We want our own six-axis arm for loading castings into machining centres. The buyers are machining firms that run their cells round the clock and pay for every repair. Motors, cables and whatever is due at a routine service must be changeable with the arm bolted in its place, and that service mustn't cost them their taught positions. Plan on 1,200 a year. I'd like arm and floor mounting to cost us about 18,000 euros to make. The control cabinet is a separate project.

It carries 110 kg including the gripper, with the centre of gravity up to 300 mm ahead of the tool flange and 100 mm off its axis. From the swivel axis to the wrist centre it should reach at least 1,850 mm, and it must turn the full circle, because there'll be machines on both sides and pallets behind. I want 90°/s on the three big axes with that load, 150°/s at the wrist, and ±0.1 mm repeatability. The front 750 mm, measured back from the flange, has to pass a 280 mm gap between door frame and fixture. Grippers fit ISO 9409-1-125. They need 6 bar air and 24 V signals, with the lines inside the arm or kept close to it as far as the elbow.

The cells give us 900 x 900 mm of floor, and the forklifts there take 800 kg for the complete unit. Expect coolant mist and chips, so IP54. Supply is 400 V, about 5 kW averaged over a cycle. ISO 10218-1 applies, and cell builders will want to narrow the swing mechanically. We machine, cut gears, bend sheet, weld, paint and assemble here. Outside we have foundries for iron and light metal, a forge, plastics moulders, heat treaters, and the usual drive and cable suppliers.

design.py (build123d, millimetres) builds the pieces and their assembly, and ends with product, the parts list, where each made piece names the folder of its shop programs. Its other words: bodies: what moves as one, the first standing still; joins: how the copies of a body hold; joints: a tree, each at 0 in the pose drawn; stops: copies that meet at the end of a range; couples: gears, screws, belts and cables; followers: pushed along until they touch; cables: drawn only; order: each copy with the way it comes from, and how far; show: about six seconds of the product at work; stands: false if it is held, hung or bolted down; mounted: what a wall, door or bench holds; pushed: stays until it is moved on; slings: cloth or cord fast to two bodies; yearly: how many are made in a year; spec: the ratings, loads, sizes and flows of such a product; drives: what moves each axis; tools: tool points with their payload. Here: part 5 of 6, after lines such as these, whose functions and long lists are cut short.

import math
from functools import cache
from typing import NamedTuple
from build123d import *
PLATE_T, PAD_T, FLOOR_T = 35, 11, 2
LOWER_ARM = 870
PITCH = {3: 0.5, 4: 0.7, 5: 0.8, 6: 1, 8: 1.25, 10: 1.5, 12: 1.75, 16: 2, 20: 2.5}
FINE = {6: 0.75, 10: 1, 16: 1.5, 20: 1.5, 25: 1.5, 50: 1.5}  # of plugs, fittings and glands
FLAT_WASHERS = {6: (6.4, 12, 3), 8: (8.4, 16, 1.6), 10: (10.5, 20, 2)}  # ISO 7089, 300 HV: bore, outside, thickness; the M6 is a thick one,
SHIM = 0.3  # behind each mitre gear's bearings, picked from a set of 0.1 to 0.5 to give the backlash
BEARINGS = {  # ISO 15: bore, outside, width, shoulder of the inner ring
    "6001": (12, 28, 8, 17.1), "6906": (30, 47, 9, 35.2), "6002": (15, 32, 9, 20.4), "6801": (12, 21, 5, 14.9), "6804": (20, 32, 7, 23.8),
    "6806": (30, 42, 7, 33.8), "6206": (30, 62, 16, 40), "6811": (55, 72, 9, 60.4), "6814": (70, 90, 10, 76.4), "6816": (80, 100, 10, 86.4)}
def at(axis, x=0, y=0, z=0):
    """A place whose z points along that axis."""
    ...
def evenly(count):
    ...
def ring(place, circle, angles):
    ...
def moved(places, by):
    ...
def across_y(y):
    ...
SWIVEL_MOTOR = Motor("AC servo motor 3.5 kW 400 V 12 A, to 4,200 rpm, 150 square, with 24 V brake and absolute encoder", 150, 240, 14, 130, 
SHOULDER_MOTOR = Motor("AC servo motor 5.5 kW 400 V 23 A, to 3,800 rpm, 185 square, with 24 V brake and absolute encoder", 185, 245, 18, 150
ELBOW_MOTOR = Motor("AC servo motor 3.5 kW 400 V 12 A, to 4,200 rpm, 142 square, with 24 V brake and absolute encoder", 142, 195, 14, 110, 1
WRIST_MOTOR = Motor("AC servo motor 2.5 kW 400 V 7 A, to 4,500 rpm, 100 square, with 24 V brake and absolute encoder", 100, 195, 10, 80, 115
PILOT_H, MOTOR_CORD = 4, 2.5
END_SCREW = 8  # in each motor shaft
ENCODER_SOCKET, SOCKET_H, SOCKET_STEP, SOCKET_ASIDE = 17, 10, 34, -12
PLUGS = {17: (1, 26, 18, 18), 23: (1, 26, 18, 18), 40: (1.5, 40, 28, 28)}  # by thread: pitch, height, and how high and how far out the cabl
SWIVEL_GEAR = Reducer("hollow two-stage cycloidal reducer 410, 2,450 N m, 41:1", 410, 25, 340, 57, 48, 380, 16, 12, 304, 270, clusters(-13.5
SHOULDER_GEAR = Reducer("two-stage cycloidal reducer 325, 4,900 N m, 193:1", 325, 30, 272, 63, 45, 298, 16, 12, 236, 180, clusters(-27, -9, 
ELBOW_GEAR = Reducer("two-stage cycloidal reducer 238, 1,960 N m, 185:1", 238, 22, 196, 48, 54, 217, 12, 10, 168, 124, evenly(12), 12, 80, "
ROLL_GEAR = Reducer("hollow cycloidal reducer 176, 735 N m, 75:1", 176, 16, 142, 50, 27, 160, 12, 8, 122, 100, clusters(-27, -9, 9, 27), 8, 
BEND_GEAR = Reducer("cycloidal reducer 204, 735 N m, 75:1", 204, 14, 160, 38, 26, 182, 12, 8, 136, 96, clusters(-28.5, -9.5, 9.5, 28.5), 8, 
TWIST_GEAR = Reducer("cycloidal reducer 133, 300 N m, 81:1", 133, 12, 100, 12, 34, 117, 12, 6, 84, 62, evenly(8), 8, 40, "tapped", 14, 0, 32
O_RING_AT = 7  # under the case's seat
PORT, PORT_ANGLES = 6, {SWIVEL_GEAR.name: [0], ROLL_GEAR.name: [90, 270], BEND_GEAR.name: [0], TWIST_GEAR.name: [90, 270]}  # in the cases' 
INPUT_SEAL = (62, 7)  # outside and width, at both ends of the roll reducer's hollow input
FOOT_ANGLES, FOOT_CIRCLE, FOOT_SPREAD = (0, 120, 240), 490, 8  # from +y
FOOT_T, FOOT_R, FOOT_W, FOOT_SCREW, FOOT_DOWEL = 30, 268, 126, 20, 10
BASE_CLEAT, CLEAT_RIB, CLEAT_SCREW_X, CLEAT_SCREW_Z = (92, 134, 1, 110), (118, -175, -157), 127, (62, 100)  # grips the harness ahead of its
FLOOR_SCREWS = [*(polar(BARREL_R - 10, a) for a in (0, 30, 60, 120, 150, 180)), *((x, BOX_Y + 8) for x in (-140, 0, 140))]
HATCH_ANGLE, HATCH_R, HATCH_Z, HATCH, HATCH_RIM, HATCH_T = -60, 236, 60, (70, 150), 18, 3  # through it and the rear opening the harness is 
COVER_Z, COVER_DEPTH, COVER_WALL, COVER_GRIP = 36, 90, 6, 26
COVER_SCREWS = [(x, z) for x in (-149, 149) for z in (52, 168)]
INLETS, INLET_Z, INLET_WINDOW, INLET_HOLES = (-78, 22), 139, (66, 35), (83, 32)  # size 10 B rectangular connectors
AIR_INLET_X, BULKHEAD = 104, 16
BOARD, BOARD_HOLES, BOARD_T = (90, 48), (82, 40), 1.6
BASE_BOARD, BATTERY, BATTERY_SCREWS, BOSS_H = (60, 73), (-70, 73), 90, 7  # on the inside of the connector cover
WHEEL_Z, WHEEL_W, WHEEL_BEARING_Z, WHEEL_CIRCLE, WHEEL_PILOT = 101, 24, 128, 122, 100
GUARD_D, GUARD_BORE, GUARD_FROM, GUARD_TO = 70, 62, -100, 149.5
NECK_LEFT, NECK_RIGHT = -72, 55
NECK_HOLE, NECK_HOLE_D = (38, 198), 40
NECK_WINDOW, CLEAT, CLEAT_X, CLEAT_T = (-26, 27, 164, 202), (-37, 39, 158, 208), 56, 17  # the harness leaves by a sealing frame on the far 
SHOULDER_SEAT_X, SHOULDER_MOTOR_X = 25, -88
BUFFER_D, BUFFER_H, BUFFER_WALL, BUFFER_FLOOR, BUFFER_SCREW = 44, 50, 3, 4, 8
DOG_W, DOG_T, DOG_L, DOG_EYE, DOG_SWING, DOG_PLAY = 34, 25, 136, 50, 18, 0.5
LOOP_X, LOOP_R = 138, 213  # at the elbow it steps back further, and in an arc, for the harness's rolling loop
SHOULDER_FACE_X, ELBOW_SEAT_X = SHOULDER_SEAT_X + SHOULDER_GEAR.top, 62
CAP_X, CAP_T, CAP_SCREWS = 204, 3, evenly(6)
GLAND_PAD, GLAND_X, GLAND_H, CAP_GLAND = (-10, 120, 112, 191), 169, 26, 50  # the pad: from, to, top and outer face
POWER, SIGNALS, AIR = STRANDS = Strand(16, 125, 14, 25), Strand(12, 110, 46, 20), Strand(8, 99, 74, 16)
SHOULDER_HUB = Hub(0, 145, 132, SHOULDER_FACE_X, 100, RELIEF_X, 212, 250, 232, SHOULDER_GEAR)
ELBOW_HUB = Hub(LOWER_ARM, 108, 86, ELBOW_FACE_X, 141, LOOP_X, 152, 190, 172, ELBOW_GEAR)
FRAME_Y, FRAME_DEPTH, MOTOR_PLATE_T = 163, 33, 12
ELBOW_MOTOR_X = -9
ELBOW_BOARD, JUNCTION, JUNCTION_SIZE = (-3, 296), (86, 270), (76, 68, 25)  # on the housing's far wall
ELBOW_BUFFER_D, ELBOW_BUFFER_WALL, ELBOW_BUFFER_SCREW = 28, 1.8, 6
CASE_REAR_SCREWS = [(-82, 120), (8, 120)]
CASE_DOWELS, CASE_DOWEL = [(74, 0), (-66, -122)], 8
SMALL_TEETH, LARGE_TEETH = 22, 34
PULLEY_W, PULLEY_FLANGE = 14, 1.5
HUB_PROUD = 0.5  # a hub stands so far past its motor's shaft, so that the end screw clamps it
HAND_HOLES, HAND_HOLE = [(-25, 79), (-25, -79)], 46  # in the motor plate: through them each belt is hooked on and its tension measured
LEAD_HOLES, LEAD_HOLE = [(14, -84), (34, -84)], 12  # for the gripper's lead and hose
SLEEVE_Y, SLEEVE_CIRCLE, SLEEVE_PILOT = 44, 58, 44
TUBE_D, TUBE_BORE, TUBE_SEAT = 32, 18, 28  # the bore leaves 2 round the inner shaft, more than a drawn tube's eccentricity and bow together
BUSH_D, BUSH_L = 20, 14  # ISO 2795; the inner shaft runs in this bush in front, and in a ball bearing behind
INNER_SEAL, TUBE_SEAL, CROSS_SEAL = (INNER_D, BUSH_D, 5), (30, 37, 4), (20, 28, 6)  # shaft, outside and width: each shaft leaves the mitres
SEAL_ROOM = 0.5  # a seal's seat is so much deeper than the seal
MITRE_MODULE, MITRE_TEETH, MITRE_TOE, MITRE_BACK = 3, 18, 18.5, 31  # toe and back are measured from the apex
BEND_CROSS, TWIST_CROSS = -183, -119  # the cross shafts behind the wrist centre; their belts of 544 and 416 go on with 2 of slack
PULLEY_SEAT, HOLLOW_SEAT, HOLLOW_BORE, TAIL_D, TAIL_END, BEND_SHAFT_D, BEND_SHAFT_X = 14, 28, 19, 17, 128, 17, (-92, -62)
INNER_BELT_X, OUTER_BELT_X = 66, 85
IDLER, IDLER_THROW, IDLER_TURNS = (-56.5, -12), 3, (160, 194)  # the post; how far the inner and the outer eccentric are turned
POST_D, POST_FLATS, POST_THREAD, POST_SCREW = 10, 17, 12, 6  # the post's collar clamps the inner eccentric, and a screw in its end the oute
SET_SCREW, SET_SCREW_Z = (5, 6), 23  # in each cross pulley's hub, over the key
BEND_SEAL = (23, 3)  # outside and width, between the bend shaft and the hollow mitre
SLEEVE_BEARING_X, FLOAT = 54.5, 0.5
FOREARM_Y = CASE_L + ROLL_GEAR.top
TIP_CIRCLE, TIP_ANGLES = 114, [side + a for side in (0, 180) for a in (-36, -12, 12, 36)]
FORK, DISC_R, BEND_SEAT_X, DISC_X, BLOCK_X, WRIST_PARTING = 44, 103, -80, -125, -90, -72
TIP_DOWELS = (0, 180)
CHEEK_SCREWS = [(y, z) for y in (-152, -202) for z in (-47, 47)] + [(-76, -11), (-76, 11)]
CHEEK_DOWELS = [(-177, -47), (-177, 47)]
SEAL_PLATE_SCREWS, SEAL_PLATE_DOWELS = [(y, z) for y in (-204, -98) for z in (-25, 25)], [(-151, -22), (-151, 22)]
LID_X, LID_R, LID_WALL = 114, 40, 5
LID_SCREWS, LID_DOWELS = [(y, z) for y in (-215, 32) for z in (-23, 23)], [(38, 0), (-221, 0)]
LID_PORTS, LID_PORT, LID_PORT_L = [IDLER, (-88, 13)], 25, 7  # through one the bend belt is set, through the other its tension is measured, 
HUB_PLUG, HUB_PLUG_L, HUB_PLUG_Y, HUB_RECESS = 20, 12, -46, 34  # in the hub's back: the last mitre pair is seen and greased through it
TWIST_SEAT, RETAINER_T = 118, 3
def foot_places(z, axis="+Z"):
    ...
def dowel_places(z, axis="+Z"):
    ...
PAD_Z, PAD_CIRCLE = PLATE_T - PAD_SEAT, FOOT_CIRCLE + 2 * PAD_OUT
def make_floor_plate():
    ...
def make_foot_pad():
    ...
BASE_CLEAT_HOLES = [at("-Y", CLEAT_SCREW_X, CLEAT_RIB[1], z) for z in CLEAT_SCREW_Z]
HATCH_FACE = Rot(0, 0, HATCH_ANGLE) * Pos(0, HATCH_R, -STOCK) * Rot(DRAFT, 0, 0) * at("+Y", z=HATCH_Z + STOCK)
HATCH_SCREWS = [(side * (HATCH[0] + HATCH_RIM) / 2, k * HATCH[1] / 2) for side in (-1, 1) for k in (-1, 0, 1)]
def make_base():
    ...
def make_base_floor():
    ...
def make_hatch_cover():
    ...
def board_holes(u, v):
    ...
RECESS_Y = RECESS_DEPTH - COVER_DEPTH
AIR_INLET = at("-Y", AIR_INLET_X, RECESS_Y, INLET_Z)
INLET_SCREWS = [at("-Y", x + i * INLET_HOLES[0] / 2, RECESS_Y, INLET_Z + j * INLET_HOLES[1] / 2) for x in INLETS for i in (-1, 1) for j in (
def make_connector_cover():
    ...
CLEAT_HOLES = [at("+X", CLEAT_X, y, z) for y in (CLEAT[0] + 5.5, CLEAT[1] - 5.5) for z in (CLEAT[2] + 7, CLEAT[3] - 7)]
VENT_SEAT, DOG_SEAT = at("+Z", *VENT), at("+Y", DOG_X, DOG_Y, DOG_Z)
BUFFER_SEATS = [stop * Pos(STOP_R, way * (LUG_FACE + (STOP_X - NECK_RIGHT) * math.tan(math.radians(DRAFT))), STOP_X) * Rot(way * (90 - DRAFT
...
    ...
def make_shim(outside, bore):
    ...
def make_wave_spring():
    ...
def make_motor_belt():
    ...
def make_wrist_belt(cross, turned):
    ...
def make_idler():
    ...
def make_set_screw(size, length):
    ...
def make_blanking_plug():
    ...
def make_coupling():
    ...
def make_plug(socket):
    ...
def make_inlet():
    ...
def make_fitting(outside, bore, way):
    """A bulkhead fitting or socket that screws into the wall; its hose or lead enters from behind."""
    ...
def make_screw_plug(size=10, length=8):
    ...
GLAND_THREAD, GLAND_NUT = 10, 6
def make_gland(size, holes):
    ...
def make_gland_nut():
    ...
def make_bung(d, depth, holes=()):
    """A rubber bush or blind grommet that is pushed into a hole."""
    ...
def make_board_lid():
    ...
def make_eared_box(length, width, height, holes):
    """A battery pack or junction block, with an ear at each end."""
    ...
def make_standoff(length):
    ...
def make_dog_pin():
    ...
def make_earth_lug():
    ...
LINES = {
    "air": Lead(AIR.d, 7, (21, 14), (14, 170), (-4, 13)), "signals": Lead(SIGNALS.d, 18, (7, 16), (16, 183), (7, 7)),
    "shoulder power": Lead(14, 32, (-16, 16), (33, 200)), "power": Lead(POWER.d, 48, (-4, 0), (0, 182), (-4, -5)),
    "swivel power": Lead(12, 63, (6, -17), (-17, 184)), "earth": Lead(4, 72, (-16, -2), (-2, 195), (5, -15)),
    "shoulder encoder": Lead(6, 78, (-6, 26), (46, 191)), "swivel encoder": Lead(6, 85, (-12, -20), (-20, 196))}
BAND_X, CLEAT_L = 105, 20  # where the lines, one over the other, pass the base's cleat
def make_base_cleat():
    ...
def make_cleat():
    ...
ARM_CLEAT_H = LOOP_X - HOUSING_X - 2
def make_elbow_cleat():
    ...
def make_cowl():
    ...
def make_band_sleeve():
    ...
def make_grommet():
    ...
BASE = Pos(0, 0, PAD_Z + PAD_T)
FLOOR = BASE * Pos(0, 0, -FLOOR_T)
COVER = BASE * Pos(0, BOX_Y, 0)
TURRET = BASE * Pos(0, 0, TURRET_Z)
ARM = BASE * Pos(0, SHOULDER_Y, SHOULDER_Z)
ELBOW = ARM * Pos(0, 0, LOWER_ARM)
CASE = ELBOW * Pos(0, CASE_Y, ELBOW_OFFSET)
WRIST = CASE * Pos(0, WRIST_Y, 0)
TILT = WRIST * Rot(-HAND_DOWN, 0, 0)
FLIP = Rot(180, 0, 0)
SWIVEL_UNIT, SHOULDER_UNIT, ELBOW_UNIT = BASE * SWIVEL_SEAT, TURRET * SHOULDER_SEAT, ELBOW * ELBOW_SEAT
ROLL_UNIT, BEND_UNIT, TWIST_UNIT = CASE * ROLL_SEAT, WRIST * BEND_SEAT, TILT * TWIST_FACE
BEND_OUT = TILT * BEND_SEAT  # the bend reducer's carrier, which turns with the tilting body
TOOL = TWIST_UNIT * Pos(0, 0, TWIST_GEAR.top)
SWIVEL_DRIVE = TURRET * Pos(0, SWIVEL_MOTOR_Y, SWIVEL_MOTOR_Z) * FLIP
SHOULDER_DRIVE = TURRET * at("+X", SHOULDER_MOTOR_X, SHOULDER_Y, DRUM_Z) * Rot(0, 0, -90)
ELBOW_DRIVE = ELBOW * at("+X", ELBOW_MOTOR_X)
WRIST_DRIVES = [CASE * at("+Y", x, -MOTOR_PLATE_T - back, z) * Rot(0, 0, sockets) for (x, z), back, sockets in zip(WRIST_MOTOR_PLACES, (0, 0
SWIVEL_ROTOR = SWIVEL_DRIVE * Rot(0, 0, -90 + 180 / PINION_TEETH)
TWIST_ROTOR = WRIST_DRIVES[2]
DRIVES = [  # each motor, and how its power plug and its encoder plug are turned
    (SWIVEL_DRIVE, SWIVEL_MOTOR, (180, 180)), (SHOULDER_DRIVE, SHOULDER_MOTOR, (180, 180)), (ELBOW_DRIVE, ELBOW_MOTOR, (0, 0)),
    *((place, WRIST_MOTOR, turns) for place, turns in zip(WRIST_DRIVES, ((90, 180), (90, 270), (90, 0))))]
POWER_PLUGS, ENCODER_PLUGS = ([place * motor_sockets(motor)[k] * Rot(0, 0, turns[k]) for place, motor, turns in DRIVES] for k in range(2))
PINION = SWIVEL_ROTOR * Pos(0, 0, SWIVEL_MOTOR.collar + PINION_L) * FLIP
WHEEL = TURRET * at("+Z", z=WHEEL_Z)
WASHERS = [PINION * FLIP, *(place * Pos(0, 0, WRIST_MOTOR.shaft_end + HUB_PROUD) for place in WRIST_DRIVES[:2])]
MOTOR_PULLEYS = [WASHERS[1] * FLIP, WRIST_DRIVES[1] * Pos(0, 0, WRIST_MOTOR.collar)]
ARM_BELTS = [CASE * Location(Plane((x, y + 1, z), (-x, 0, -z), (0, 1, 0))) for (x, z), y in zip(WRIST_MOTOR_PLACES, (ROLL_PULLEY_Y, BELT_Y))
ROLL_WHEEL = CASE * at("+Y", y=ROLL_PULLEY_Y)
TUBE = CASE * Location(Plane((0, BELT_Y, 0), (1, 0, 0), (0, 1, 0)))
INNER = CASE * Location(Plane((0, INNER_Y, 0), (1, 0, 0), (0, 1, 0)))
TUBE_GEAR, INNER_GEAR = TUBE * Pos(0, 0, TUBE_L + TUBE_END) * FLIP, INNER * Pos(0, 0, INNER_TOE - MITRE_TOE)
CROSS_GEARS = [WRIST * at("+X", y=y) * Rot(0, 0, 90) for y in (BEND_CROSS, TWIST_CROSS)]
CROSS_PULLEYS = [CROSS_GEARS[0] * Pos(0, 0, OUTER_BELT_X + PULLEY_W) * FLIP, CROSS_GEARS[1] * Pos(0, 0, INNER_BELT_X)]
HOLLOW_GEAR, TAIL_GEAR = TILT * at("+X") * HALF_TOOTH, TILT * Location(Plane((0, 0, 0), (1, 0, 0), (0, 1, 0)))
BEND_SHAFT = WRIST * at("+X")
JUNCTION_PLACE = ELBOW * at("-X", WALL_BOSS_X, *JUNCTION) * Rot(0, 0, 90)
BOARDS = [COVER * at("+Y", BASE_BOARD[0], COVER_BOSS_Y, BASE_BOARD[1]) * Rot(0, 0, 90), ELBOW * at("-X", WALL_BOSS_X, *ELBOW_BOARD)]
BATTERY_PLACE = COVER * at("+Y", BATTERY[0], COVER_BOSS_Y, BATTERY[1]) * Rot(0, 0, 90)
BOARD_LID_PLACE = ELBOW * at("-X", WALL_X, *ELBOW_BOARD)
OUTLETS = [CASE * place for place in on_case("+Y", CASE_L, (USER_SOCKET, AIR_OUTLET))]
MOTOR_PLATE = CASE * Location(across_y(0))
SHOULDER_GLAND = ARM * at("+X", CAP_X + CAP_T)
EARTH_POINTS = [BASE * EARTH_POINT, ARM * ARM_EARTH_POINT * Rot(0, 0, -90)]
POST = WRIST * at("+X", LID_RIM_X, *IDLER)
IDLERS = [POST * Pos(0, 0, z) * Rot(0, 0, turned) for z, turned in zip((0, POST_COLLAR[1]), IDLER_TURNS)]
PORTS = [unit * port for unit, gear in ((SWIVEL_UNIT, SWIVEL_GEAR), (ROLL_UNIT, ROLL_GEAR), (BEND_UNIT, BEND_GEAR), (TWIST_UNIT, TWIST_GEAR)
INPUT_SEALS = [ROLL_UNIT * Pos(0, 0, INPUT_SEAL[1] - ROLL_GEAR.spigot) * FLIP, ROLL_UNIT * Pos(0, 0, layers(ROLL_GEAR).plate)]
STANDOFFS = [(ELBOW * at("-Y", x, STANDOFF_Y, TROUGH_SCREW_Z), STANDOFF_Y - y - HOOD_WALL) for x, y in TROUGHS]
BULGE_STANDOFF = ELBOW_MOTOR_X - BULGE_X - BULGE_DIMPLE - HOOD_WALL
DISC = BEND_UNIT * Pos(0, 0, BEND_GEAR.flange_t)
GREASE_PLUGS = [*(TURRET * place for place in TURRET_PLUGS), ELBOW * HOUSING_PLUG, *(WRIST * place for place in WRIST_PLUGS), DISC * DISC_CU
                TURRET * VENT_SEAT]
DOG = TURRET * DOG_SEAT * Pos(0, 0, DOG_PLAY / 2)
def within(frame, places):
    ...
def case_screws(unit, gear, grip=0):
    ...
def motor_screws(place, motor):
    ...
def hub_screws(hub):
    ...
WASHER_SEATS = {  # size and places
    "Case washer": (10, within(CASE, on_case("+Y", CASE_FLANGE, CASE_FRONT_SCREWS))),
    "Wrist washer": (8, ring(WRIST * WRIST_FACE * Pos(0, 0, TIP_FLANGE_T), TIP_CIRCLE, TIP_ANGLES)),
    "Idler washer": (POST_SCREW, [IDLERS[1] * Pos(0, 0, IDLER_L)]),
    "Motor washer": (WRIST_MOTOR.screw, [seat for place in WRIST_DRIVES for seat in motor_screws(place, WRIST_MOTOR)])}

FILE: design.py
def on_washers(name):
    size, places = WASHER_SEATS[name]
    return moved(places, FLAT_WASHERS[size][2])


# Those that bear straight on aluminium or plastic are tightened only as far as that bears.
SCREWS = {  # ISO 4762, class 12.9, fitted with medium thread locker: size, length, and where the heads bear
    "Base bolt": (FOOT_SCREW, 70, within(BASE, foot_places(FOOT_T))),
    "Cover screw": (6, 35, [COVER * at("-Y", x, -COVER_GRIP, z) for x, z in COVER_SCREWS]),
    "Inlet screw": (4, 10, moved(within(COVER, INLET_SCREWS), 4)),
    "Board screw": (3, 8, [board * Pos(x, y, BOARD_T) for board in BOARDS for x, y in board_holes(0, 0)]),
    "Battery screw": (3, 10, [BATTERY_PLACE * Pos(side * BATTERY_SCREWS / 2, 0, 3) for side in (-1, 1)]),
    "Junction screw": (3, 10, [ELBOW * at("-X", WALL_BOSS_X - 3, y, z) for y, z in JUNCTION_HOLES]),
    "Lid screw": (3, 8, moved(within(ELBOW, LID_HOLES), 3)),
    "Earth screw": (6, 10, moved(EARTH_POINTS, 1)),
    "Floor screw": (5, 10, [FLOOR * at("-Z", x, y) for x, y in FLOOR_SCREWS]),
    "Hatch screw": (6, 12, [BASE * HATCH_FACE * Pos(*hole, HATCH_T) for hole in HATCH_SCREWS]),
    "Buffer screw": (BUFFER_SCREW, 16, moved(within(TURRET, BUFFER_SEATS), BUFFER_FLOOR)),
    "Elbow buffer screw, thread lock": (ELBOW_BUFFER_SCREW, 16, moved(within(ELBOW, ELBOW_BUFFER_SEATS), BUFFER_FLOOR)),

    "Base cleat screw": (6, 30, moved(within(BASE, BASE_CLEAT_HOLES), CLEAT_L)),
    "Cleat screw": (5, 25, moved(within(TURRET, CLEAT_HOLES), CLEAT_T)),
    "Elbow cleat screw": (5, 25, within(ARM, ARM_CLEAT_HOLES)),
    "Cowl screw": (5, 12, moved(within(ELBOW, COWL_HOLES), 3)),
    "Swivel case bolt": (12, 45, case_screws(SWIVEL_UNIT, SWIVEL_GEAR)),
    "Turret bolt": (12, 110, within(SWIVEL_UNIT, carrier_bolts(SWIVEL_GEAR))),
    "Wheel screw": (6, 30, within(WHEEL, WHEEL_CUTS[2].places)),
    "Swivel motor screw": (10, 25, motor_screws(SWIVEL_DRIVE, SWIVEL_MOTOR)),
    "Shaft end screw": (END_SCREW, 20, moved(WASHERS, WASHER_T)),
    "Sun screw": (END_SCREW, 25, [place * Pos(0, 0, motor.shaft_end + HUB_PROUD + INPUT_WEB) for place, motor, _ in DRIVES[1:3]]),
    "Shoulder case bolt": (12, 45, case_screws(SHOULDER_UNIT, SHOULDER_GEAR)),
    "Shoulder motor screw": (12, 30, motor_screws(SHOULDER_DRIVE, SHOULDER_MOTOR)),
    "Shoulder hub bolt": (16, 55, hub_screws(SHOULDER_HUB)),
    "Cap screw": (6, 12, [place for hub in (SHOULDER_HUB, ELBOW_HUB) for place in ring(ARM * at("+X", CAP_X + CAP_T, 0, hub.z), hub.cap_circle, CAP_SCREWS)]),
    "Elbow case bolt": (10, 40, case_screws(ELBOW_UNIT, ELBOW_GEAR)),
    "Elbow motor screw": (ELBOW_MOTOR.screw, 25, motor_screws(ELBOW_DRIVE, ELBOW_MOTOR)),
    "Elbow hub bolt": (12, 45, hub_screws(ELBOW_HUB)),
    "Gear case bolt": (10, 55, on_washers("Case washer")),
    "Frame bolt": (10, 60, within(ELBOW, on_frame("-Y", STANDOFF_Y, CASE_REAR_SCREWS))),
    "Hood screw": (6, 16, within(ELBOW, HOOD_SCREW_SEATS + TROUGH_SEATS)),
    "Wrist motor screw": (6, 25, on_washers("Motor washer")[:8]),
    "Spacer screw": (6, 80, on_washers("Motor washer")[8:]),
    "Roll case screw": (8, 35, case_screws(ROLL_UNIT, ROLL_GEAR)),
    "Forearm bolt": (8, 90, within(ROLL_UNIT, carrier_bolts(ROLL_GEAR))),
    "Pulley screw": (5, 20, ring(ROLL_WHEEL * at("-Z", z=ROLL_PULLEY_L - ROLL_PULLEY_GRIP), SLEEVE_CIRCLE, evenly(4))),
    "Wrist bolt": (8, 30, on_washers("Wrist washer")),
    "Bend case bolt": (8, 50, case_screws(BEND_UNIT, BEND_GEAR, DISC_GRIP)),
    "Tilt bolt": (8, 65, within(BEND_OUT, carrier_bolts(BEND_GEAR))),
    "Cheek screw": (8, 25, [WRIST * at("+X", FORK + CHEEK_GRIP, y, z) for y, z in CHEEK_SCREWS]),
    "Seal plate screw": (4, 16, [WRIST * at("-X", SEAL_PLATE_X, y, z) for y, z in SEAL_PLATE_SCREWS]),
    "Idler screw": (POST_SCREW, 12, on_washers("Idler washer")),
    "Belt cover screw": (5, 55, [WRIST * at("+X", LID_X - 2, y, z) for y, z in LID_SCREWS]),
    "Twist case screw": (6, 20, case_screws(TWIST_UNIT, TWIST_GEAR)),
    "Flange screw": (8, 20, within(TOOL, TOOL_CUTS[3].places)),
}

BALL_BEARINGS = {  # kind, and where each stands
    "Wheel bearing": ("6816", [TURRET * Pos(0, 0, WHEEL_BEARING_Z)]),
    "Input bearing": ("6814", [CASE * at("+Y", y=SLEEVE_Y)]),
    "Tube bearing": ("6806", [TUBE * Pos(0, 0, z) for z in (TUBE_PULLEY_L, TUBE_FRONT)]),
    "Shaft bearing": ("6801", [TUBE * Pos(0, 0, TUBE_START)]),
    "Nose bearing": ("6804", [INNER_GEAR * Pos(0, 0, MITRE_BACK + 2 + k * BEARINGS["6804"][2]) for k in range(2)]),
    "Cross bearing": ("6002", [gear * Pos(0, 0, FORK + k * BEARINGS["6002"][2]) for gear in CROSS_GEARS for k in range(2)]),
    "Hollow bearing": ("6806", [HOLLOW_GEAR * Pos(0, 0, HOLLOW_BEARING_X + k * BEARINGS["6806"][2]) for k in range(2)]),
    "Tail bearing": ("6206", [TAIL_GEAR * Pos(0, 0, y) for y in (TAIL_BEARING_Y, RETAINER_Y - BEARINGS["6206"][2])]),
    "Trunnion bearing": ("6811", [BEND_SHAFT * Pos(0, 0, FORK)]),
    "Sleeve bearing": ("6906", [HOLLOW_GEAR * Pos(0, 0, SLEEVE_BEARING_X)]),
    "Cover bearing": ("6001", [shaft * Pos(0, 0, LID_BEARING_X) for shaft in (*CROSS_GEARS, BEND_SHAFT)]),
}
SHIMS = {  # outside, bore, and where each lies behind an outer ring
    "Tube shim": (BEARINGS["6806"][1], 38, [TUBE * Pos(0, 0, TUBE_FRONT - SHIM)]),
    "Small shim": (BEARINGS["6002"][1], 27, [INNER_GEAR * Pos(0, 0, INNER_MITRE_L), *moved(CROSS_GEARS, FORK + CROSS_DEPTH - SHIM)]),
    "Hollow shim": (BEARINGS["6806"][1], 38, [HOLLOW_GEAR * Pos(0, 0, SLEEVE_SPACER_X)]),
    "Tail shim": (BEARINGS["6206"][1], 59, [TAIL_GEAR * Pos(0, 0, TAIL_BEARING_Y - SHIM)]),
}
PARALLEL_KEYS = {
    "Short key": [(HOLLOW_GEAR, HOLLOW_KEY)],
    "Middle key": [(TUBE, TUBE_KEY), (TAIL_GEAR, TAIL_KEY), (BEND_SHAFT, BEND_KEYS[1])],
    "Long key": [(CROSS_GEARS[0], CROSS_KEY), (CROSS_GEARS[1], CROSS_KEY), (BEND_SHAFT, BEND_KEYS[0])],
    "Inner key": [(INNER, INNER_KEY)],
}
DOWELS = {  # ISO 2338: diameter, length, places
    "Base dowel": (FOOT_DOWEL, 36, dowel_places(PLATE_T - 14)),
    "Frame dowel": (CASE_DOWEL, 32, within(ELBOW, on_frame("+Y", FRAME_Y - 10, CASE_DOWELS))),
    "Wrist dowel": (6, 20, ring(WRIST * WRIST_FACE * Pos(0, 0, -8), TIP_CIRCLE, TIP_DOWELS)),
    "Cheek dowel": (6, 16, [WRIST * at("+X", FORK - 8, y, z) for y, z in CHEEK_DOWELS]),
    "Cover dowel": (4, 12, [WRIST * at("+X", LID_RIM_X - 6, y, z) for y, z in LID_DOWELS]),
    "Seal plate dowel": (4, 12, [WRIST * at("+X", FORK - 6, y, z) for y, z in SEAL_PLATE_DOWELS]),
}
MITRE_PINS = moved(within(TUBE_GEAR, TUBE_MITRE_CUTS[0].places), 0.2 - MITRE_PIN[1])


def all_at(places, piece):
    return [place * piece for place in places]


def screws(name):
    size, length, places = SCREWS[name]
    return all_at(places, make_cap_screw(size, length))


def washers(name):
    size, places = WASHER_SEATS[name]
    return all_at(places, make_flat_washer(size))


def shims(name):
    outside, bore, places = SHIMS[name]
    return all_at(places, make_shim(outside, bore))


def gland(k):
    return ARM * GLAND_SEATS[k] * make_gland(STRANDS[k].gland, [(0, 0, STRANDS[k].d)])


def rings(name, make_ring):
    kind, places = BALL_BEARINGS[name]
    return all_at(places, make_ring(kind))


def keys(name):
    return all_at([shaft * key.place for shaft, key in PARALLEL_KEYS[name]], make_key(PARALLEL_KEYS[name][0][1]))


def dowels(name):
    d, length, places = DOWELS[name]
    return all_at(places, make_dowel(d, length))


def discs(unit, gear):
    return all_at([unit * Pos(0, 0, layers(gear).discs + k * layers(gear).disc_t) for k in range(2)], make_reducer_disc(gear))


if __name__ == "__main__":
    assembly = Compound(children=[
        Location() * make_floor_plate(),  # Floor plate-1
        *all_at(ring(at("+Z", z=PAD_Z), PAD_CIRCLE, FOOT_ANGLES), make_foot_pad()),  # Foot pad
        FLOOR * make_base_floor(),  # Base floor-1
        BASE * make_base(),  # Base-1
        BASE * HATCH_FACE * make_hatch_cover(),  # Hatch cover-1
        BASE * Location(across_y(CLEAT_RIB[1])) * make_base_cleat(),  # Base cleat-1
        COVER * make_connector_cover(),  # Connector cover-1
        *all_at([COVER * at("-Y", x, RECESS_Y, INLET_Z) * Rot(0, 0, 90) for x in INLETS], make_inlet()),  # Inlet
        *all_at([COVER * AIR_INLET, OUTLETS[1]], make_fitting(4.5, 8, 6)),  # Air fitting
        OUTLETS[0] * make_fitting(4.5, 12, 0),  # User socket-1
        *all_at(BOARDS, make_encoder_board()),  # Encoder board
        BOARD_LID_PLACE * make_board_lid(),  # Board lid-1
        BATTERY_PLACE * make_eared_box(76, 36, 32, BATTERY_SCREWS),  # Battery-1
        JUNCTION_PLACE * make_eared_box(*JUNCTION_SIZE, JUNCTION_SCREWS),  # Junction block-1
        *all_at(EARTH_POINTS, make_earth_lug()),  # Earth lug
        TURRET * at("+X", CLEAT_X) * make_cleat(),  # Harness cleat-1
        SWIVEL_UNIT * make_reducer_case(SWIVEL_GEAR),  # Swivel reducer case-1
        SWIVEL_UNIT * make_reducer_carrier(SWIVEL_GEAR),  # Swivel reducer carrier-1
        *discs(SWIVEL_UNIT, SWIVEL_GEAR),  # Swivel reducer disc
        *all_at(within(SWIVEL_UNIT, crank_places(SWIVEL_GEAR)), make_reducer_crank(SWIVEL_GEAR)),  # Swivel reducer crank
        *all_at(within(SWIVEL_UNIT, reducer_bearing_places(SWIVEL_GEAR)), make_reducer_bearing(SWIVEL_GEAR)),  # Swivel reducer bearing
        *all_at(seal_places(SWIVEL_UNIT, SWIVEL_GEAR), make_reducer_seal(SWIVEL_GEAR)),  # Swivel reducer seal
        SWIVEL_UNIT * Pos(0, 0, -O_RING_AT) * make_reducer_o_ring(SWIVEL_GEAR),  # Swivel reducer O-ring-1
        SWIVEL_UNIT * face_o_ring_place(SWIVEL_GEAR) * make_face_o_ring(SWIVEL_GEAR),  # Swivel reducer face O-ring-1
        SWIVEL_UNIT * make_swivel_input(),  # Swivel reducer input-1
        TURRET * Pos(0, 0, GUARD_FROM) * make_guard_tube(),  # Guard tube-1
        *all_at([TURRET * Pos(0, 0, GUARD_FROM + z) for z in GUARD_GROOVES], make_o_ring(GUARD_GROOVE_D, 2)),  # Guard O-ring
        SHOULDER_GLAND * make_gland(CAP_GLAND, [(*line.enters, line.d) for line in LINES.values() if line.enters]),  # Cap gland-1
        ARM * at("-X", CAP_X) * make_gland_nut(),  # Gland nut-1
        gland(0),  # Power gland-1
        gland(1),  # Signal gland-1
        gland(2),  # Air gland-1
        ELBOW * at("+X", LOOP_X - ARM_CLEAT_H) * make_elbow_cleat(),  # Elbow cleat-1
        ELBOW * TANGENT * make_cowl(),  # Harness cowl-1
        ELBOW * at("+X") * make_band_sleeve(),  # Band sleeve-1
        ELBOW * at("+X") * make_band_drum(),  # Band drum-1
        ELBOW * ACCESS_HOLE * make_screw_plug(),  # Access plug-1
        WHEEL * make_swivel_wheel(),  # Swivel wheel-1
        PINION * make_swivel_pinion(),  # Swivel pinion-1
        TURRET * make_turret(),  # Turret-1
        DOG * make_stop_dog(),  # Stop dog-1
        TURRET * DOG_SEAT * Pos(0, 0, DOG_T + DOG_PLAY) * make_dog_pin(),  # Dog pin-1
        SWIVEL_DRIVE * make_motor_frame(SWIVEL_MOTOR),  # Swivel motor frame-1
        SWIVEL_DRIVE * make_motor_stator(SWIVEL_MOTOR),  # Swivel motor stator-1
        SWIVEL_ROTOR * make_motor_rotor(SWIVEL_MOTOR),  # Swivel motor rotor-1
        SWIVEL_DRIVE * make_motor_brake(SWIVEL_MOTOR),  # Swivel motor brake-1
        SWIVEL_DRIVE * make_motor_encoder(SWIVEL_MOTOR),  # Swivel motor encoder-1
        SWIVEL_DRIVE * Pos(0, 0, -0.28 * MOTOR_CORD) * make_motor_o_ring(SWIVEL_MOTOR),  # Swivel motor O-ring-1
        *all_at(within(SWIVEL_DRIVE, motor_bearing_places(SWIVEL_MOTOR)), make_motor_bearing(SWIVEL_MOTOR)),  # Swivel motor bearing
        TURRET * at("-X", NECK_LEFT - 10, *NECK_HOLE) * make_grommet(),  # Grommet-1
        SHOULDER_UNIT * make_reducer_case(SHOULDER_GEAR),  # Shoulder reducer case-1
        SHOULDER_UNIT * make_reducer_carrier(SHOULDER_GEAR),  # Shoulder reducer carrier-1
        *discs(SHOULDER_UNIT, SHOULDER_GEAR),  # Shoulder reducer disc
        *all_at(within(SHOULDER_UNIT, crank_places(SHOULDER_GEAR)), make_reducer_crank(SHOULDER_GEAR)),  # Shoulder reducer crank
        *all_at(within(SHOULDER_UNIT, reducer_bearing_places(SHOULDER_GEAR)), make_reducer_bearing(SHOULDER_GEAR)),  # Shoulder reducer bearing
        SHOULDER_UNIT * make_reducer_seal(SHOULDER_GEAR),  # Shoulder reducer seal-1
        SHOULDER_UNIT * Pos(0, 0, -O_RING_AT) * make_reducer_o_ring(SHOULDER_GEAR),  # Shoulder reducer O-ring-1
        SHOULDER_UNIT * face_o_ring_place(SHOULDER_GEAR) * make_face_o_ring(SHOULDER_GEAR),  # Shoulder reducer face O-ring-1
        SHOULDER_UNIT * Rot(0, 0, -90) * make_input_gear(SHOULDER_GEAR, SHOULDER_MOTOR, SHOULDER_MOTOR_X - SHOULDER_SEAT_X),  # Shoulder reducer input-1
        SHOULDER_DRIVE * make_motor_frame(SHOULDER_MOTOR),  # Shoulder motor frame-1
        SHOULDER_DRIVE * make_motor_stator(SHOULDER_MOTOR),  # Shoulder motor stator-1
        SHOULDER_DRIVE * make_motor_rotor(SHOULDER_MOTOR),  # Shoulder motor rotor-1
        SHOULDER_DRIVE * make_motor_brake(SHOULDER_MOTOR),  # Shoulder motor brake-1
        SHOULDER_DRIVE * make_motor_encoder(SHOULDER_MOTOR),  # Shoulder motor encoder-1
        SHOULDER_DRIVE * Pos(0, 0, -0.28 * MOTOR_CORD) * make_motor_o_ring(SHOULDER_MOTOR),  # Shoulder motor O-ring-1
        *all_at(within(SHOULDER_DRIVE, motor_bearing_places(SHOULDER_MOTOR)), make_motor_bearing(SHOULDER_MOTOR)),  # Shoulder motor bearing
        ARM * make_lower_arm(),  # Lower arm-1
        ARM * at("+X", CAP_X) * make_shoulder_cap(),  # Shoulder cap-1
        ARM * at("+X", CAP_X, 0, LOWER_ARM) * make_elbow_cap(),  # Elbow cap-1
        *all_at(within(TURRET, BUFFER_SEATS), make_buffer()),  # Buffer
        ELBOW_UNIT * make_reducer_case(ELBOW_GEAR),  # Elbow reducer case-1
        ELBOW_UNIT * make_reducer_carrier(ELBOW_GEAR),  # Elbow reducer carrier-1
        *discs(ELBOW_UNIT, ELBOW_GEAR),  # Elbow reducer disc
        *all_at(within(ELBOW_UNIT, crank_places(ELBOW_GEAR)), make_reducer_crank(ELBOW_GEAR)),  # Elbow reducer crank
        *all_at(within(ELBOW_UNIT, reducer_bearing_places(ELBOW_GEAR)), make_reducer_bearing(ELBOW_GEAR)),  # Elbow reducer bearing
        ELBOW_UNIT * make_reducer_seal(ELBOW_GEAR),  # Elbow reducer seal-1
        ELBOW_UNIT * Pos(0, 0, -O_RING_AT) * make_reducer_o_ring(ELBOW_GEAR),  # Elbow reducer O-ring-1
        ELBOW_UNIT * face_o_ring_place(ELBOW_GEAR) * make_face_o_ring(ELBOW_GEAR),  # Elbow reducer face O-ring-1
        ELBOW_UNIT * make_input_gear(ELBOW_GEAR, ELBOW_MOTOR, ELBOW_MOTOR_X - ELBOW_SEAT_X),  # Elbow reducer input-1
        ELBOW_DRIVE * make_motor_frame(ELBOW_MOTOR),  # Elbow motor frame-1
        ELBOW_DRIVE * make_motor_stator(ELBOW_MOTOR),  # Elbow motor stator-1
        ELBOW_DRIVE * make_motor_rotor(ELBOW_MOTOR),  # Elbow motor rotor-1
        ELBOW_DRIVE * make_motor_brake(ELBOW_MOTOR),  # Elbow motor brake-1
        ELBOW_DRIVE * make_motor_encoder(ELBOW_MOTOR),  # Elbow motor encoder-1
        ELBOW_DRIVE * Pos(0, 0, -0.28 * MOTOR_CORD) * make_motor_o_ring(ELBOW_MOTOR),  # Elbow motor O-ring-1
        *all_at(within(ELBOW_DRIVE, motor_bearing_places(ELBOW_MOTOR)), make_motor_bearing(ELBOW_MOTOR)),  # Elbow motor bearing
        ELBOW * make_elbow_housing(),  # Elbow housing-1
        *all_at(within(ELBOW, ELBOW_BUFFER_SEATS), make_elbow_buffer()),  # Elbow buffer
        ELBOW * make_hood(),  # Hood-1
        STANDOFFS[0][0] * make_standoff(STANDOFFS[0][1]),  # Short standoff-1
        STANDOFFS[1][0] * make_standoff(STANDOFFS[1][1]),  # Long standoff-1
        *all_at(within(ELBOW, BULGE_SEATS), make_standoff(BULGE_STANDOFF)),  # Bulge standoff
        MOTOR_PLATE * make_motor_plate(),  # Motor plate-1
        *all_at(within(MOTOR_PLATE, on_plate(HAND_HOLES)), make_bung(HAND_HOLE, 10)),  # Hand hole bung
        *all_at(within(MOTOR_PLATE, on_plate(LEAD_HOLES)), make_bung(LEAD_HOLE, MOTOR_PLATE_T, [(0, 0, 8)])),  # Lead bush
        CASE * make_gear_case(),  # Gear case-1
        *all_at(WRIST_DRIVES, make_motor_frame(WRIST_MOTOR)),  # Wrist motor frame
        *all_at(WRIST_DRIVES, make_motor_stator(WRIST_MOTOR)),  # Wrist motor stator
        *all_at(WRIST_DRIVES, make_motor_rotor(WRIST_MOTOR)),  # Wrist motor rotor
        *all_at(WRIST_DRIVES, make_motor_brake(WRIST_MOTOR)),  # Wrist motor brake
        *all_at(WRIST_DRIVES, make_motor_encoder(WRIST_MOTOR)),  # Wrist motor encoder
        *all_at(moved(WRIST_DRIVES, -0.28 * MOTOR_CORD), make_motor_o_ring(WRIST_MOTOR)),  # Wrist motor O-ring
        *all_at([place * seat for place in WRIST_DRIVES for seat in motor_bearing_places(WRIST_MOTOR)], make_motor_bearing(WRIST_MOTOR)),  # Wrist motor bearing

        CASE * at("-Y", y=-MOTOR_PLATE_T) * Rot(0, 0, -90) * make_motor_spacer(),  # Motor spacer-1
        TWIST_ROTOR * Pos(0, 0, WRIST_MOTOR.collar) * make_coupling(),  # Coupling-1
        MOTOR_PULLEYS[0] * make_roll_motor_pulley(),  # Roll motor pulley-1
        MOTOR_PULLEYS[1] * make_bend_motor_pulley(),  # Bend motor pulley-1
        *all_at(WASHERS, make_end_washer()),  # End washer
        *all_at(ARM_BELTS, make_motor_belt()),  # Motor belt
        ROLL_WHEEL * make_roll_pulley(),  # Roll pulley-1
        TUBE * make_tube_pulley(),  # Tube pulley-1
        TUBE * Pos(0, 0, -PULLEY_FLANGE) * make_belt_flange(),  # Belt flange-1
        TUBE * Pos(0, 0, TUBE_CLIP) * make_circlip(TUBE_SEAT),  # Tube circlip-1
        TUBE * Pos(0, 0, TUBE_L - BUSH_L) * make_bush(),  # Shaft bush-1
        TUBE * Pos(0, 0, TUBE_BORES[1] + INNER_SEAL[2]) * FLIP * make_lip_seal(*INNER_SEAL),  # Inner shaft seal-1
        CASE * at("+Y", y=FOREARM_Y + TIP_SEAL + TUBE_SEAL[2]) * FLIP * make_lip_seal(*TUBE_SEAL),  # Tube shaft seal-1
        ROLL_UNIT * make_reducer_case(ROLL_GEAR),  # Roll reducer case-1
        ROLL_UNIT * make_reducer_carrier(ROLL_GEAR),  # Roll reducer carrier-1
        *discs(ROLL_UNIT, ROLL_GEAR),  # Roll reducer disc
        *all_at(within(ROLL_UNIT, reducer_bearing_places(ROLL_GEAR)), make_reducer_bearing(ROLL_GEAR)),  # Roll reducer bearing
        *all_at(seal_places(ROLL_UNIT, ROLL_GEAR), make_reducer_seal(ROLL_GEAR)),  # Roll reducer seal
        *all_at(INPUT_SEALS, make_lip_seal(ROLL_GEAR.input, *INPUT_SEAL)),  # Roll reducer input seal
        ROLL_UNIT * Pos(0, 0, -O_RING_AT) * make_reducer_o_ring(ROLL_GEAR),  # Roll reducer O-ring-1
        ROLL_UNIT * make_roll_input(),  # Roll reducer input-1
        CASE * at("+Y", y=FOREARM_Y) * make_forearm(),  # Forearm-1
        TUBE * make_tube_shaft(),  # Tube shaft-1
        INNER * make_inner_shaft(),  # Inner shaft-1
        TUBE_GEAR * make_tube_mitre(),  # Tube mitre-1
        INNER_GEAR * make_inner_mitre(),  # Inner mitre-1
        WRIST * make_wrist_housing(),  # Wrist housing-1
        WRIST * make_wrist_cheek(),  # Wrist cheek-1
        WRIST * make_seal_plate(),  # Seal plate-1
        *all_at(moved(CROSS_GEARS, SEAL_PLATE_X + SEAL_ROOM), make_lip_seal(*CROSS_SEAL)),  # Cross shaft seal
        WRIST * make_belt_cover(),  # Belt cover-1
        *all_at(within(WRIST, LID_PORT_SEATS), make_blanking_plug()),  # Cover plug
        DISC * make_reducer_cover(),  # Reducer cover-1
        *all_at(CROSS_GEARS, make_cross_mitre()),  # Cross mitre
        *all_at(CROSS_PULLEYS, make_cross_pulley()),  # Cross pulley
        *all_at([pulley * CROSS_PULLEY_CUTS[0].places[0] for pulley in CROSS_PULLEYS], make_set_screw(*SET_SCREW)),  # Set screw
        WRIST * at("+X", OUTER_BELT_X + 1, BEND_CROSS) * make_wrist_belt(BEND_CROSS, IDLER_TURNS[1]),  # Bend belt-1
        WRIST * at("+X", INNER_BELT_X + 1, TWIST_CROSS) * make_wrist_belt(TWIST_CROSS, IDLER_TURNS[0]),  # Twist belt-1
        *all_at(IDLERS, make_idler()),  # Belt idler
        POST * make_idler_post(),  # Idler post-1
        BEND_SHAFT * make_bend_shaft(),  # Bend shaft-1
        BEND_SHAFT * Pos(0, 0, OUTER_BELT_X) * make_bend_pulley(),  # Bend pulley-1
        *all_at(moved(CROSS_GEARS, OUTER_BELT_X + PULLEY_W), make_pulley_spacer()),  # Pulley spacer
        HOLLOW_GEAR * Pos(0, 0, SLEEVE_SPACER_X) * make_sleeve_spacer(),  # Sleeve spacer-1
        HOLLOW_GEAR * Pos(0, 0, HOLLOW_CLIP) * make_circlip(HOLLOW_SEAT),  # Hollow circlip-1
        HOLLOW_GEAR * Pos(0, 0, HOLLOW_END - BEND_SEAL[1]) * make_lip_seal(BEND_SHAFT_D, *BEND_SEAL),  # Bend shaft seal-1
        BEND_UNIT * make_reducer_case(BEND_GEAR),  # Bend reducer case-1
        BEND_OUT * make_reducer_carrier(BEND_GEAR),  # Bend reducer carrier-1
        *discs(BEND_OUT, BEND_GEAR),  # Bend reducer disc
        *all_at(within(BEND_UNIT, reducer_bearing_places(BEND_GEAR)), make_reducer_bearing(BEND_GEAR)),  # Bend reducer bearing
        BEND_UNIT * make_reducer_seal(BEND_GEAR),  # Bend reducer seal-1
        BEND_UNIT * Pos(0, 0, -O_RING_AT) * make_reducer_o_ring(BEND_GEAR),  # Bend reducer O-ring-1
        BEND_OUT * face_o_ring_place(BEND_GEAR) * make_face_o_ring(BEND_GEAR),  # Bend reducer face O-ring-1
        BEND_UNIT * make_eccentric(BEND_GEAR, PULLEY_SEAT, -18, 14),  # Bend reducer input-1
        TILT * make_tilting_body(),  # Tilting body-1
        TILT * HUB_PLUG_SEAT * make_screw_plug(HUB_PLUG, HUB_PLUG_L),  # Hub plug-1
        HOLLOW_GEAR * make_hollow_mitre(),  # Hollow mitre-1
        HOLLOW_GEAR * Pos(0, 0, INNER_BELT_X + PULLEY_W) * FLIP * make_hollow_pulley(),  # Hollow pulley-1
        TAIL_GEAR * make_tail_mitre(),  # Tail mitre-1
        TAIL_GEAR * Pos(0, 0, TAIL_BEARING_Y + BEARINGS["6206"][2]) * make_bearing_spacer(),  # Bearing spacer-1
        TAIL_GEAR * Pos(0, 0, RETAINER_Y) * make_bearing_retainer(),  # Bearing retainer-1
        TWIST_UNIT * make_reducer_case(TWIST_GEAR),  # Twist reducer case-1
        TWIST_UNIT * make_reducer_carrier(TWIST_GEAR),  # Twist reducer carrier-1
        *discs(TWIST_UNIT, TWIST_GEAR),  # Twist reducer disc
        *all_at(within(TWIST_UNIT, reducer_bearing_places(TWIST_GEAR)), make_reducer_bearing(TWIST_GEAR)),  # Twist reducer bearing
        TWIST_UNIT * make_reducer_seal(TWIST_GEAR),  # Twist reducer seal-1
        TWIST_UNIT * Pos(0, 0, -O_RING_AT) * make_reducer_o_ring(TWIST_GEAR),  # Twist reducer O-ring-1
        TWIST_UNIT * face_o_ring_place(TWIST_GEAR) * make_face_o_ring(TWIST_GEAR),  # Twist reducer face O-ring-1
        TAIL_GEAR * Pos(0, 0, TWIST_SEAT) * make_eccentric(TWIST_GEAR, TAIL_D, -11, layers(TWIST_GEAR).plate - 0.1),  # Twist reducer input-1
        TOOL * make_tool_flange(),  # Tool flange-1
        *all_at([POWER_PLUGS[0], *POWER_PLUGS[2:]], make_plug(WRIST_MOTOR.power_socket)),  # Power plug
        POWER_PLUGS[1] * make_plug(SHOULDER_MOTOR.power_socket),  # Shoulder plug-1
        *all_at(ENCODER_PLUGS, make_plug(ENCODER_SOCKET)),  # Encoder plug
        *all_at(GREASE_PLUGS, make_screw_plug()),  # Grease plug
        *all_at(PORTS, make_screw_plug(PORT, 6)),  # Port plug
        *rings("Wheel bearing", make_inner_ring),  # Wheel bearing inner
        *rings("Wheel bearing", make_outer_ring),  # Wheel bearing outer
        *rings("Input bearing", make_inner_ring),  # Input bearing inner
        *rings("Input bearing", make_outer_ring),  # Input bearing outer
        *rings("Tube bearing", make_inner_ring),  # Tube bearing inner
        *rings("Tube bearing", make_outer_ring),  # Tube bearing outer
        *rings("Shaft bearing", make_inner_ring),  # Shaft bearing inner
        *rings("Shaft bearing", make_outer_ring),  # Shaft bearing outer
        *rings("Nose bearing", make_inner_ring),  # Nose bearing inner
        *rings("Nose bearing", make_outer_ring),  # Nose bearing outer
        *rings("Cross bearing", make_inner_ring),  # Cross bearing inner
        *rings("Cross bearing", make_outer_ring),  # Cross bearing outer
        *rings("Hollow bearing", make_inner_ring),  # Hollow bearing inner
        *rings("Hollow bearing", make_outer_ring),  # Hollow bearing outer
        *rings("Tail bearing", make_inner_ring),  # Tail bearing inner
        *rings("Tail bearing", make_outer_ring),  # Tail bearing outer
        *rings("Trunnion bearing", make_inner_ring),  # Trunnion bearing inner
        *rings("Trunnion bearing", make_outer_ring),  # Trunnion bearing outer
        *rings("Sleeve bearing", make_inner_ring),  # Sleeve bearing inner
        *rings("Sleeve bearing", make_outer_ring),  # Sleeve bearing outer
        *rings("Cover bearing", make_inner_ring),  # Cover bearing inner
        *rings("Cover bearing", make_outer_ring),  # Cover bearing outer
        ROLL_WHEEL * Pos(0, 0, BEARINGS["6806"][2]) * make_wave_spring(),  # Tube wave spring-1
        *shims("Tube shim"),  # Tube shim
        *shims("Small shim"),  # Small shim
        *shims("Hollow shim"),  # Hollow shim
        *shims("Tail shim"),  # Tail shim
        *keys("Short key"),  # Short key
        *keys("Middle key"),  # Middle key
        *keys("Long key"),  # Long key
        *keys("Inner key"),  # Inner key
        *dowels("Base dowel"),  # Base dowel
        *dowels("Frame dowel"),  # Frame dowel
        *dowels("Wrist dowel"),  # Wrist dowel
        *dowels("Cheek dowel"),  # Cheek dowel
        *dowels("Cover dowel"),  # Cover dowel
        *dowels("Seal plate dowel"),  # Seal plate dowel
        *all_at(MITRE_PINS, make_spring_pin()),  # Mitre pin
        *washers("Case washer"),  # Case washer
        *washers("Wrist washer"),  # Wrist washer
        *washers("Motor washer"),  # Motor washer
        *washers("Idler washer"),  # Idler washer
        *screws("Base bolt"),  # Base bolt
        *screws("Cover screw"),  # Cover screw
        *screws("Inlet screw"),  # Inlet screw
        *screws("Board screw"),  # Board screw
        *screws("Battery screw"),  # Battery screw
        *screws("Junction screw"),  # Junction screw
        *screws("Earth screw"),  # Earth screw
        *screws("Lid screw"),  # Lid screw
        *screws("Floor screw"),  # Floor screw
        *screws("Hatch screw"),  # Hatch screw
        *screws("Buffer screw"),  # Buffer screw
        *screws("Elbow buffer screw, thread lock"),  # Elbow buffer screw, thread lock
        *screws("Base cleat screw"),  # Base cleat screw
        *screws("Cowl screw"),  # Cowl screw
        *screws("Cleat screw"),  # Cleat screw
        *screws("Elbow cleat screw"),  # Elbow cleat screw
        *screws("Swivel case bolt"),  # Swivel case bolt
        *screws("Turret bolt"),  # Turret bolt
        *screws("Wheel screw"),  # Wheel screw
        *screws("Swivel motor screw"),  # Swivel motor screw
        *screws("Shaft end screw"),  # Shaft end screw
        *screws("Sun screw"),  # Sun screw
        *screws("Shoulder case bolt"),  # Shoulder case bolt
        *screws("Shoulder motor screw"),  # Shoulder motor screw
        *screws("Shoulder hub bolt"),  # Shoulder hub bolt
        *screws("Cap screw"),  # Cap screw
        *screws("Elbow case bolt"),  # Elbow case bolt
        *screws("Elbow motor screw"),  # Elbow motor screw
        *screws("Elbow hub bolt"),  # Elbow hub bolt
        *screws("Gear case bolt"),  # Gear case bolt
        *screws("Frame bolt"),  # Frame bolt
        *screws("Hood screw"),  # Hood screw
        *screws("Wrist motor screw"),  # Wrist motor screw
        *screws("Spacer screw"),  # Spacer screw
        *screws("Roll case screw"),  # Roll case screw
        *screws("Forearm bolt"),  # Forearm bolt
        *screws("Pulley screw"),  # Pulley screw
        *screws("Wrist bolt"),  # Wrist bolt
        *screws("Bend case bolt"),  # Bend case bolt
        *screws("Tilt bolt"),  # Tilt bolt
        *screws("Cheek screw"),  # Cheek screw
        *screws("Seal plate screw"),  # Seal plate screw
        *screws("Idler screw"),  # Idler screw
        *screws("Belt cover screw"),  # Belt cover screw
        *screws("Twist case screw"),  # Twist case screw
        *screws("Flange screw"),  # Flange screw
    ])


# ================================================================ the product

BLUE, BLACK, PALE, STEEL = "#11609f paint", "#1d1d1f paint", "#e4e4de paint", "steel"
IRON, ALLOY, GEAR_STEEL, SHAFT_STEEL = "ductile iron", "aluminium A356", "case-hardening steel 16MnCr5", "alloy steel 42CrMo4"
# The foundry treats A356 to T6 before it is machined
MADE = {
    "Floor plate": ("mild steel S235", PALE), "Foot pad": ("mild steel S235", PALE), "Base": (IRON, BLACK), "Connector cover": (ALLOY, BLACK), "Encoder board": ("FR4", "green plastic"),
    "Guard tube": ("mild steel S235", STEEL), "Swivel wheel": (GEAR_STEEL, STEEL), "Swivel pinion": (GEAR_STEEL, STEEL), "Turret": (IRON, BLUE), "Lower arm": (IRON, BLUE),
    "Shoulder cap": ("steel DC01", BLUE), "Elbow cap": ("steel DC01", BLUE), "Base floor": ("steel DC01", BLACK), "Elbow housing": (IRON, BLUE), "Hood": (ALLOY, BLUE),
    "Motor plate": ("aluminium 6061-T6", BLUE), "Gear case": (ALLOY, BLUE), "Motor spacer": ("aluminium 6061-T6", "aluminium"), "End washer": ("free-cutting steel 11SMnPb30", "blackened steel"),
    **{name: ("steel C45", "blackened steel") for name in ("Roll motor pulley", "Bend motor pulley", "Roll pulley", "Tube pulley", "Cross pulley", "Bend pulley", "Hollow pulley")},
    **{name: (GEAR_STEEL, STEEL) for name in ("Tube mitre", "Inner mitre", "Cross mitre", "Hollow mitre", "Tail mitre")},
    **{name: (SHAFT_STEEL, STEEL) for name in ("Tube shaft", "Inner shaft", "Bend shaft")},
    "Forearm": (ALLOY, BLUE), "Wrist housing": (ALLOY, BLUE), "Wrist cheek": ("aluminium 6061-T6", BLUE), "Belt cover": (ALLOY, BLUE), "Reducer cover": ("aluminium 6061-T6", BLUE),
    "Tilting body": (IRON, BLUE), "Bearing spacer": ("mild steel S235", STEEL), "Bearing retainer": ("steel DC01", STEEL), "Tool flange": (SHAFT_STEEL, "blackened steel"),
    "Belt flange": ("steel DC01", "blackened steel"), **{name: ("free-cutting steel 11SMnPb30", "blackened steel") for name in ("Pulley spacer", "Sleeve spacer")},
    "Hatch cover": ("steel DC01", BLACK), "Stop dog": ("structural steel S355", BLACK), "Buffer": ("mild steel S235", BLUE),
    "Seal plate": ("aluminium 6061-T6", "aluminium"), "Idler post": ("steel C45", "blackened steel"), "Band drum": ("mild steel S235", BLUE), "Elbow buffer": ("mild steel S235", BLUE),
}
MOTORS = {"Swivel": SWIVEL_MOTOR, "Shoulder": SHOULDER_MOTOR, "Elbow": ELBOW_MOTOR, "Wrist": WRIST_MOTOR}
GEARS = {"Swivel": SWIVEL_GEAR, "Shoulder": SHOULDER_GEAR, "Elbow": ELBOW_GEAR, "Roll": ROLL_GEAR, "Bend": BEND_GEAR, "Twist": TWIST_GEAR}


def xyz(vector):
    return [round(v, 4) + 0.0 for v in vector]


def threads(places, size, depth, male=False, pitch=None):
    return [{"male": male, "d": size, "pitch": pitch or PITCH[size], "from": xyz(place.position), "to": xyz((place * Pos(0, 0, -depth)).position)} for place in places]


def bought(name, material, finish, grams, listed=()):
    return {"bought": name, "material": material, "finish": finish, "grams": round(grams, 1), **({"threads": listed} if listed else {})}


def motor_pieces(name, motor):
    sockets = [thread for place, d in zip(motor_sockets(motor), (motor.power_socket, ENCODER_SOCKET)) for thread in threads(moved([place], SOCKET_H), d, SOCKET_H, True, PLUGS[d][0])]
    parts = {"frame": ("aluminium", "#2b2b2d paint", 0.28, sockets), "stator": ("copper", "copper", 0.31, ()), "rotor": ("steel", STEEL, 0.23, threads([Pos(0, 0, motor.shaft_end)], END_SCREW, 19)),
             "brake": ("steel", "zinc steel", 0.14, ()), "encoder": ("plastic", "red plastic", 0.01, ()), "bearing": ("steel", STEEL, 0.015, ()),
             "O-ring": ("rubber NBR", "black rubber", 0.00015, ())}
    return {f"{name} motor {part}": bought(motor.name, material, finish, 1000 * motor.kg * share, listed) for part, (material, finish, share, listed) in parts.items()}


def reducer_pieces(name, gear):
    paint = "blackened steel" if name in ("Swivel", "Twist") else BLUE
    inputs = {"Swivel": threads(SWIVEL_SLEEVE_HOLES, 6, 16), "Roll": threads(ROLL_SLEEVE_HOLES, 5, 10)}
    parts = {"case": ("steel", paint, 0.31, threads(grease_ports(gear), PORT, 7, pitch=FINE[PORT])), "carrier": ("steel", paint if name == "Twist" else STEEL, 0.42, threads(carrier_bolts(gear), gear.out_screw, gear.out_depth) if gear.held == "tapped" else ()),
             "disc": ("steel", STEEL, 0.07, ()), "bearing": ("steel", STEEL, 0.016, ()), "input": ("steel", STEEL, gear.input_kg / gear.kg, inputs.get(name, ())),
             "seal": ("rubber FKM", "brown rubber", 0.0006, ()), "O-ring": ("rubber NBR", "black rubber", 0.0002, ()), **({"crank": ("steel", STEEL, 0.017, ())} if gear.cranks else {}),
             **({"input seal": ("rubber FKM", "brown rubber", 0.0008, ())} if gear is ROLL_GEAR else {"face O-ring": ("rubber NBR", "black rubber", 0.0001, ())})}
    return {f"{name} reducer {part}": bought(gear.name, material, finish, 1000 * gear.kg * share, listed) for part, (material, finish, share, listed) in parts.items()}


def bearing_piece(kind, outer):
    bore, outside, width, _ = BEARINGS[kind]
    return bought(f"sealed ball bearing {kind}-2RS C3, {bore} x {outside} x {width}", "steel", STEEL, (outside ** 2 - bore ** 2) * width * 0.0042 * (0.65 if outer else 0.35))


def plug_piece(name, socket, grams):
    return bought(name, "zinc", "#2b2b2d paint", grams, threads([Pos(0, 0, SOCKET_H)], socket, SOCKET_H, pitch=PLUGS[socket][0]))


def gland_piece(size, lines):
    return bought(f"split cable gland M{size} x {FINE[size]}, IP65, for {lines}", "PA6", "black plastic", 0.035 * size ** 2, threads([Location()], size, GLAND_THREAD, True, FINE[size]))


FITTING_THREAD = threads([Location()], BULKHEAD, 10, True, FINE[BULKHEAD])
pieces = {
    **{name: {"folder": name.lower().replace(" ", "_"), "material": material, "finish": finish} for name, (material, finish) in MADE.items()},
    **{part: entry for name, motor in MOTORS.items() for part, entry in motor_pieces(name, motor).items()},
    **{part: entry for name, gear in GEARS.items() for part, entry in reducer_pieces(name, gear).items()},
    **{name: {"bought": f"ISO4762 M{size}x{length}", "finish": "blackened steel"} for name, (size, length, _) in SCREWS.items()},
    **{f"{name} {side}": bearing_piece(kind, side == "outer") for name, (kind, _) in BALL_BEARINGS.items() for side in ("inner", "outer")},
    **{name: {"bought": f"ISO2338 {d}x{length}"} for name, (d, length, _) in DOWELS.items()},
    **{name: {"bought": f"ISO7089 M{size}", "finish": "blackened steel"} for name, (size, _) in WASHER_SEATS.items() if size != WRIST_MOTOR.screw},
    **{name: bought("thick hardened washer {} x {} x {}".format(*FLAT_WASHERS[6]), "steel", "blackened steel", 1.9) for name in ("Motor washer", "Idler washer")},
    "Set screw": {"bought": "ISO4026 M{}x{}".format(*SET_SCREW), "finish": "blackened steel"},
    **{name: bought(f"bearing shim {bore} x {outside} x {SHIM}", "spring steel", STEEL, (outside ** 2 - bore ** 2) * SHIM * 0.0062) for name, (outside, bore, _) in SHIMS.items()},
    **{name: bought(f"parallel key DIN 6885 A {key.width} x {key.width} x {key.length}", "steel", STEEL, key.width ** 2 * key.length * 0.0075) for name, ((_, key), *_) in PARALLEL_KEYS.items()},
    "Motor belt": bought("toothed belt 8 mm pitch, 456 x 12, carbon cord", "rubber", "black rubber", 26),
    "Bend belt": bought("toothed belt 8 mm pitch, 544 x 12, carbon cord", "rubber", "black rubber", 31),
    "Twist belt": bought("toothed belt 8 mm pitch, 416 x 12, carbon cord", "rubber", "black rubber", 24),
    "Belt idler": bought(f"eccentric belt tensioner with ball-bearing toothed wheel, {SMALL_TEETH} teeth of 8 mm pitch, throw {IDLER_THROW}, bore {POST_D}", "aluminium", "aluminium", 95),
    "Cover plug": bought(f"blanking plug M{LID_PORT} x {FINE[LID_PORT]} with sealing ring", "PA6", "black plastic", 4, threads([Location()], LID_PORT, LID_PORT_L, True, FINE[LID_PORT])),
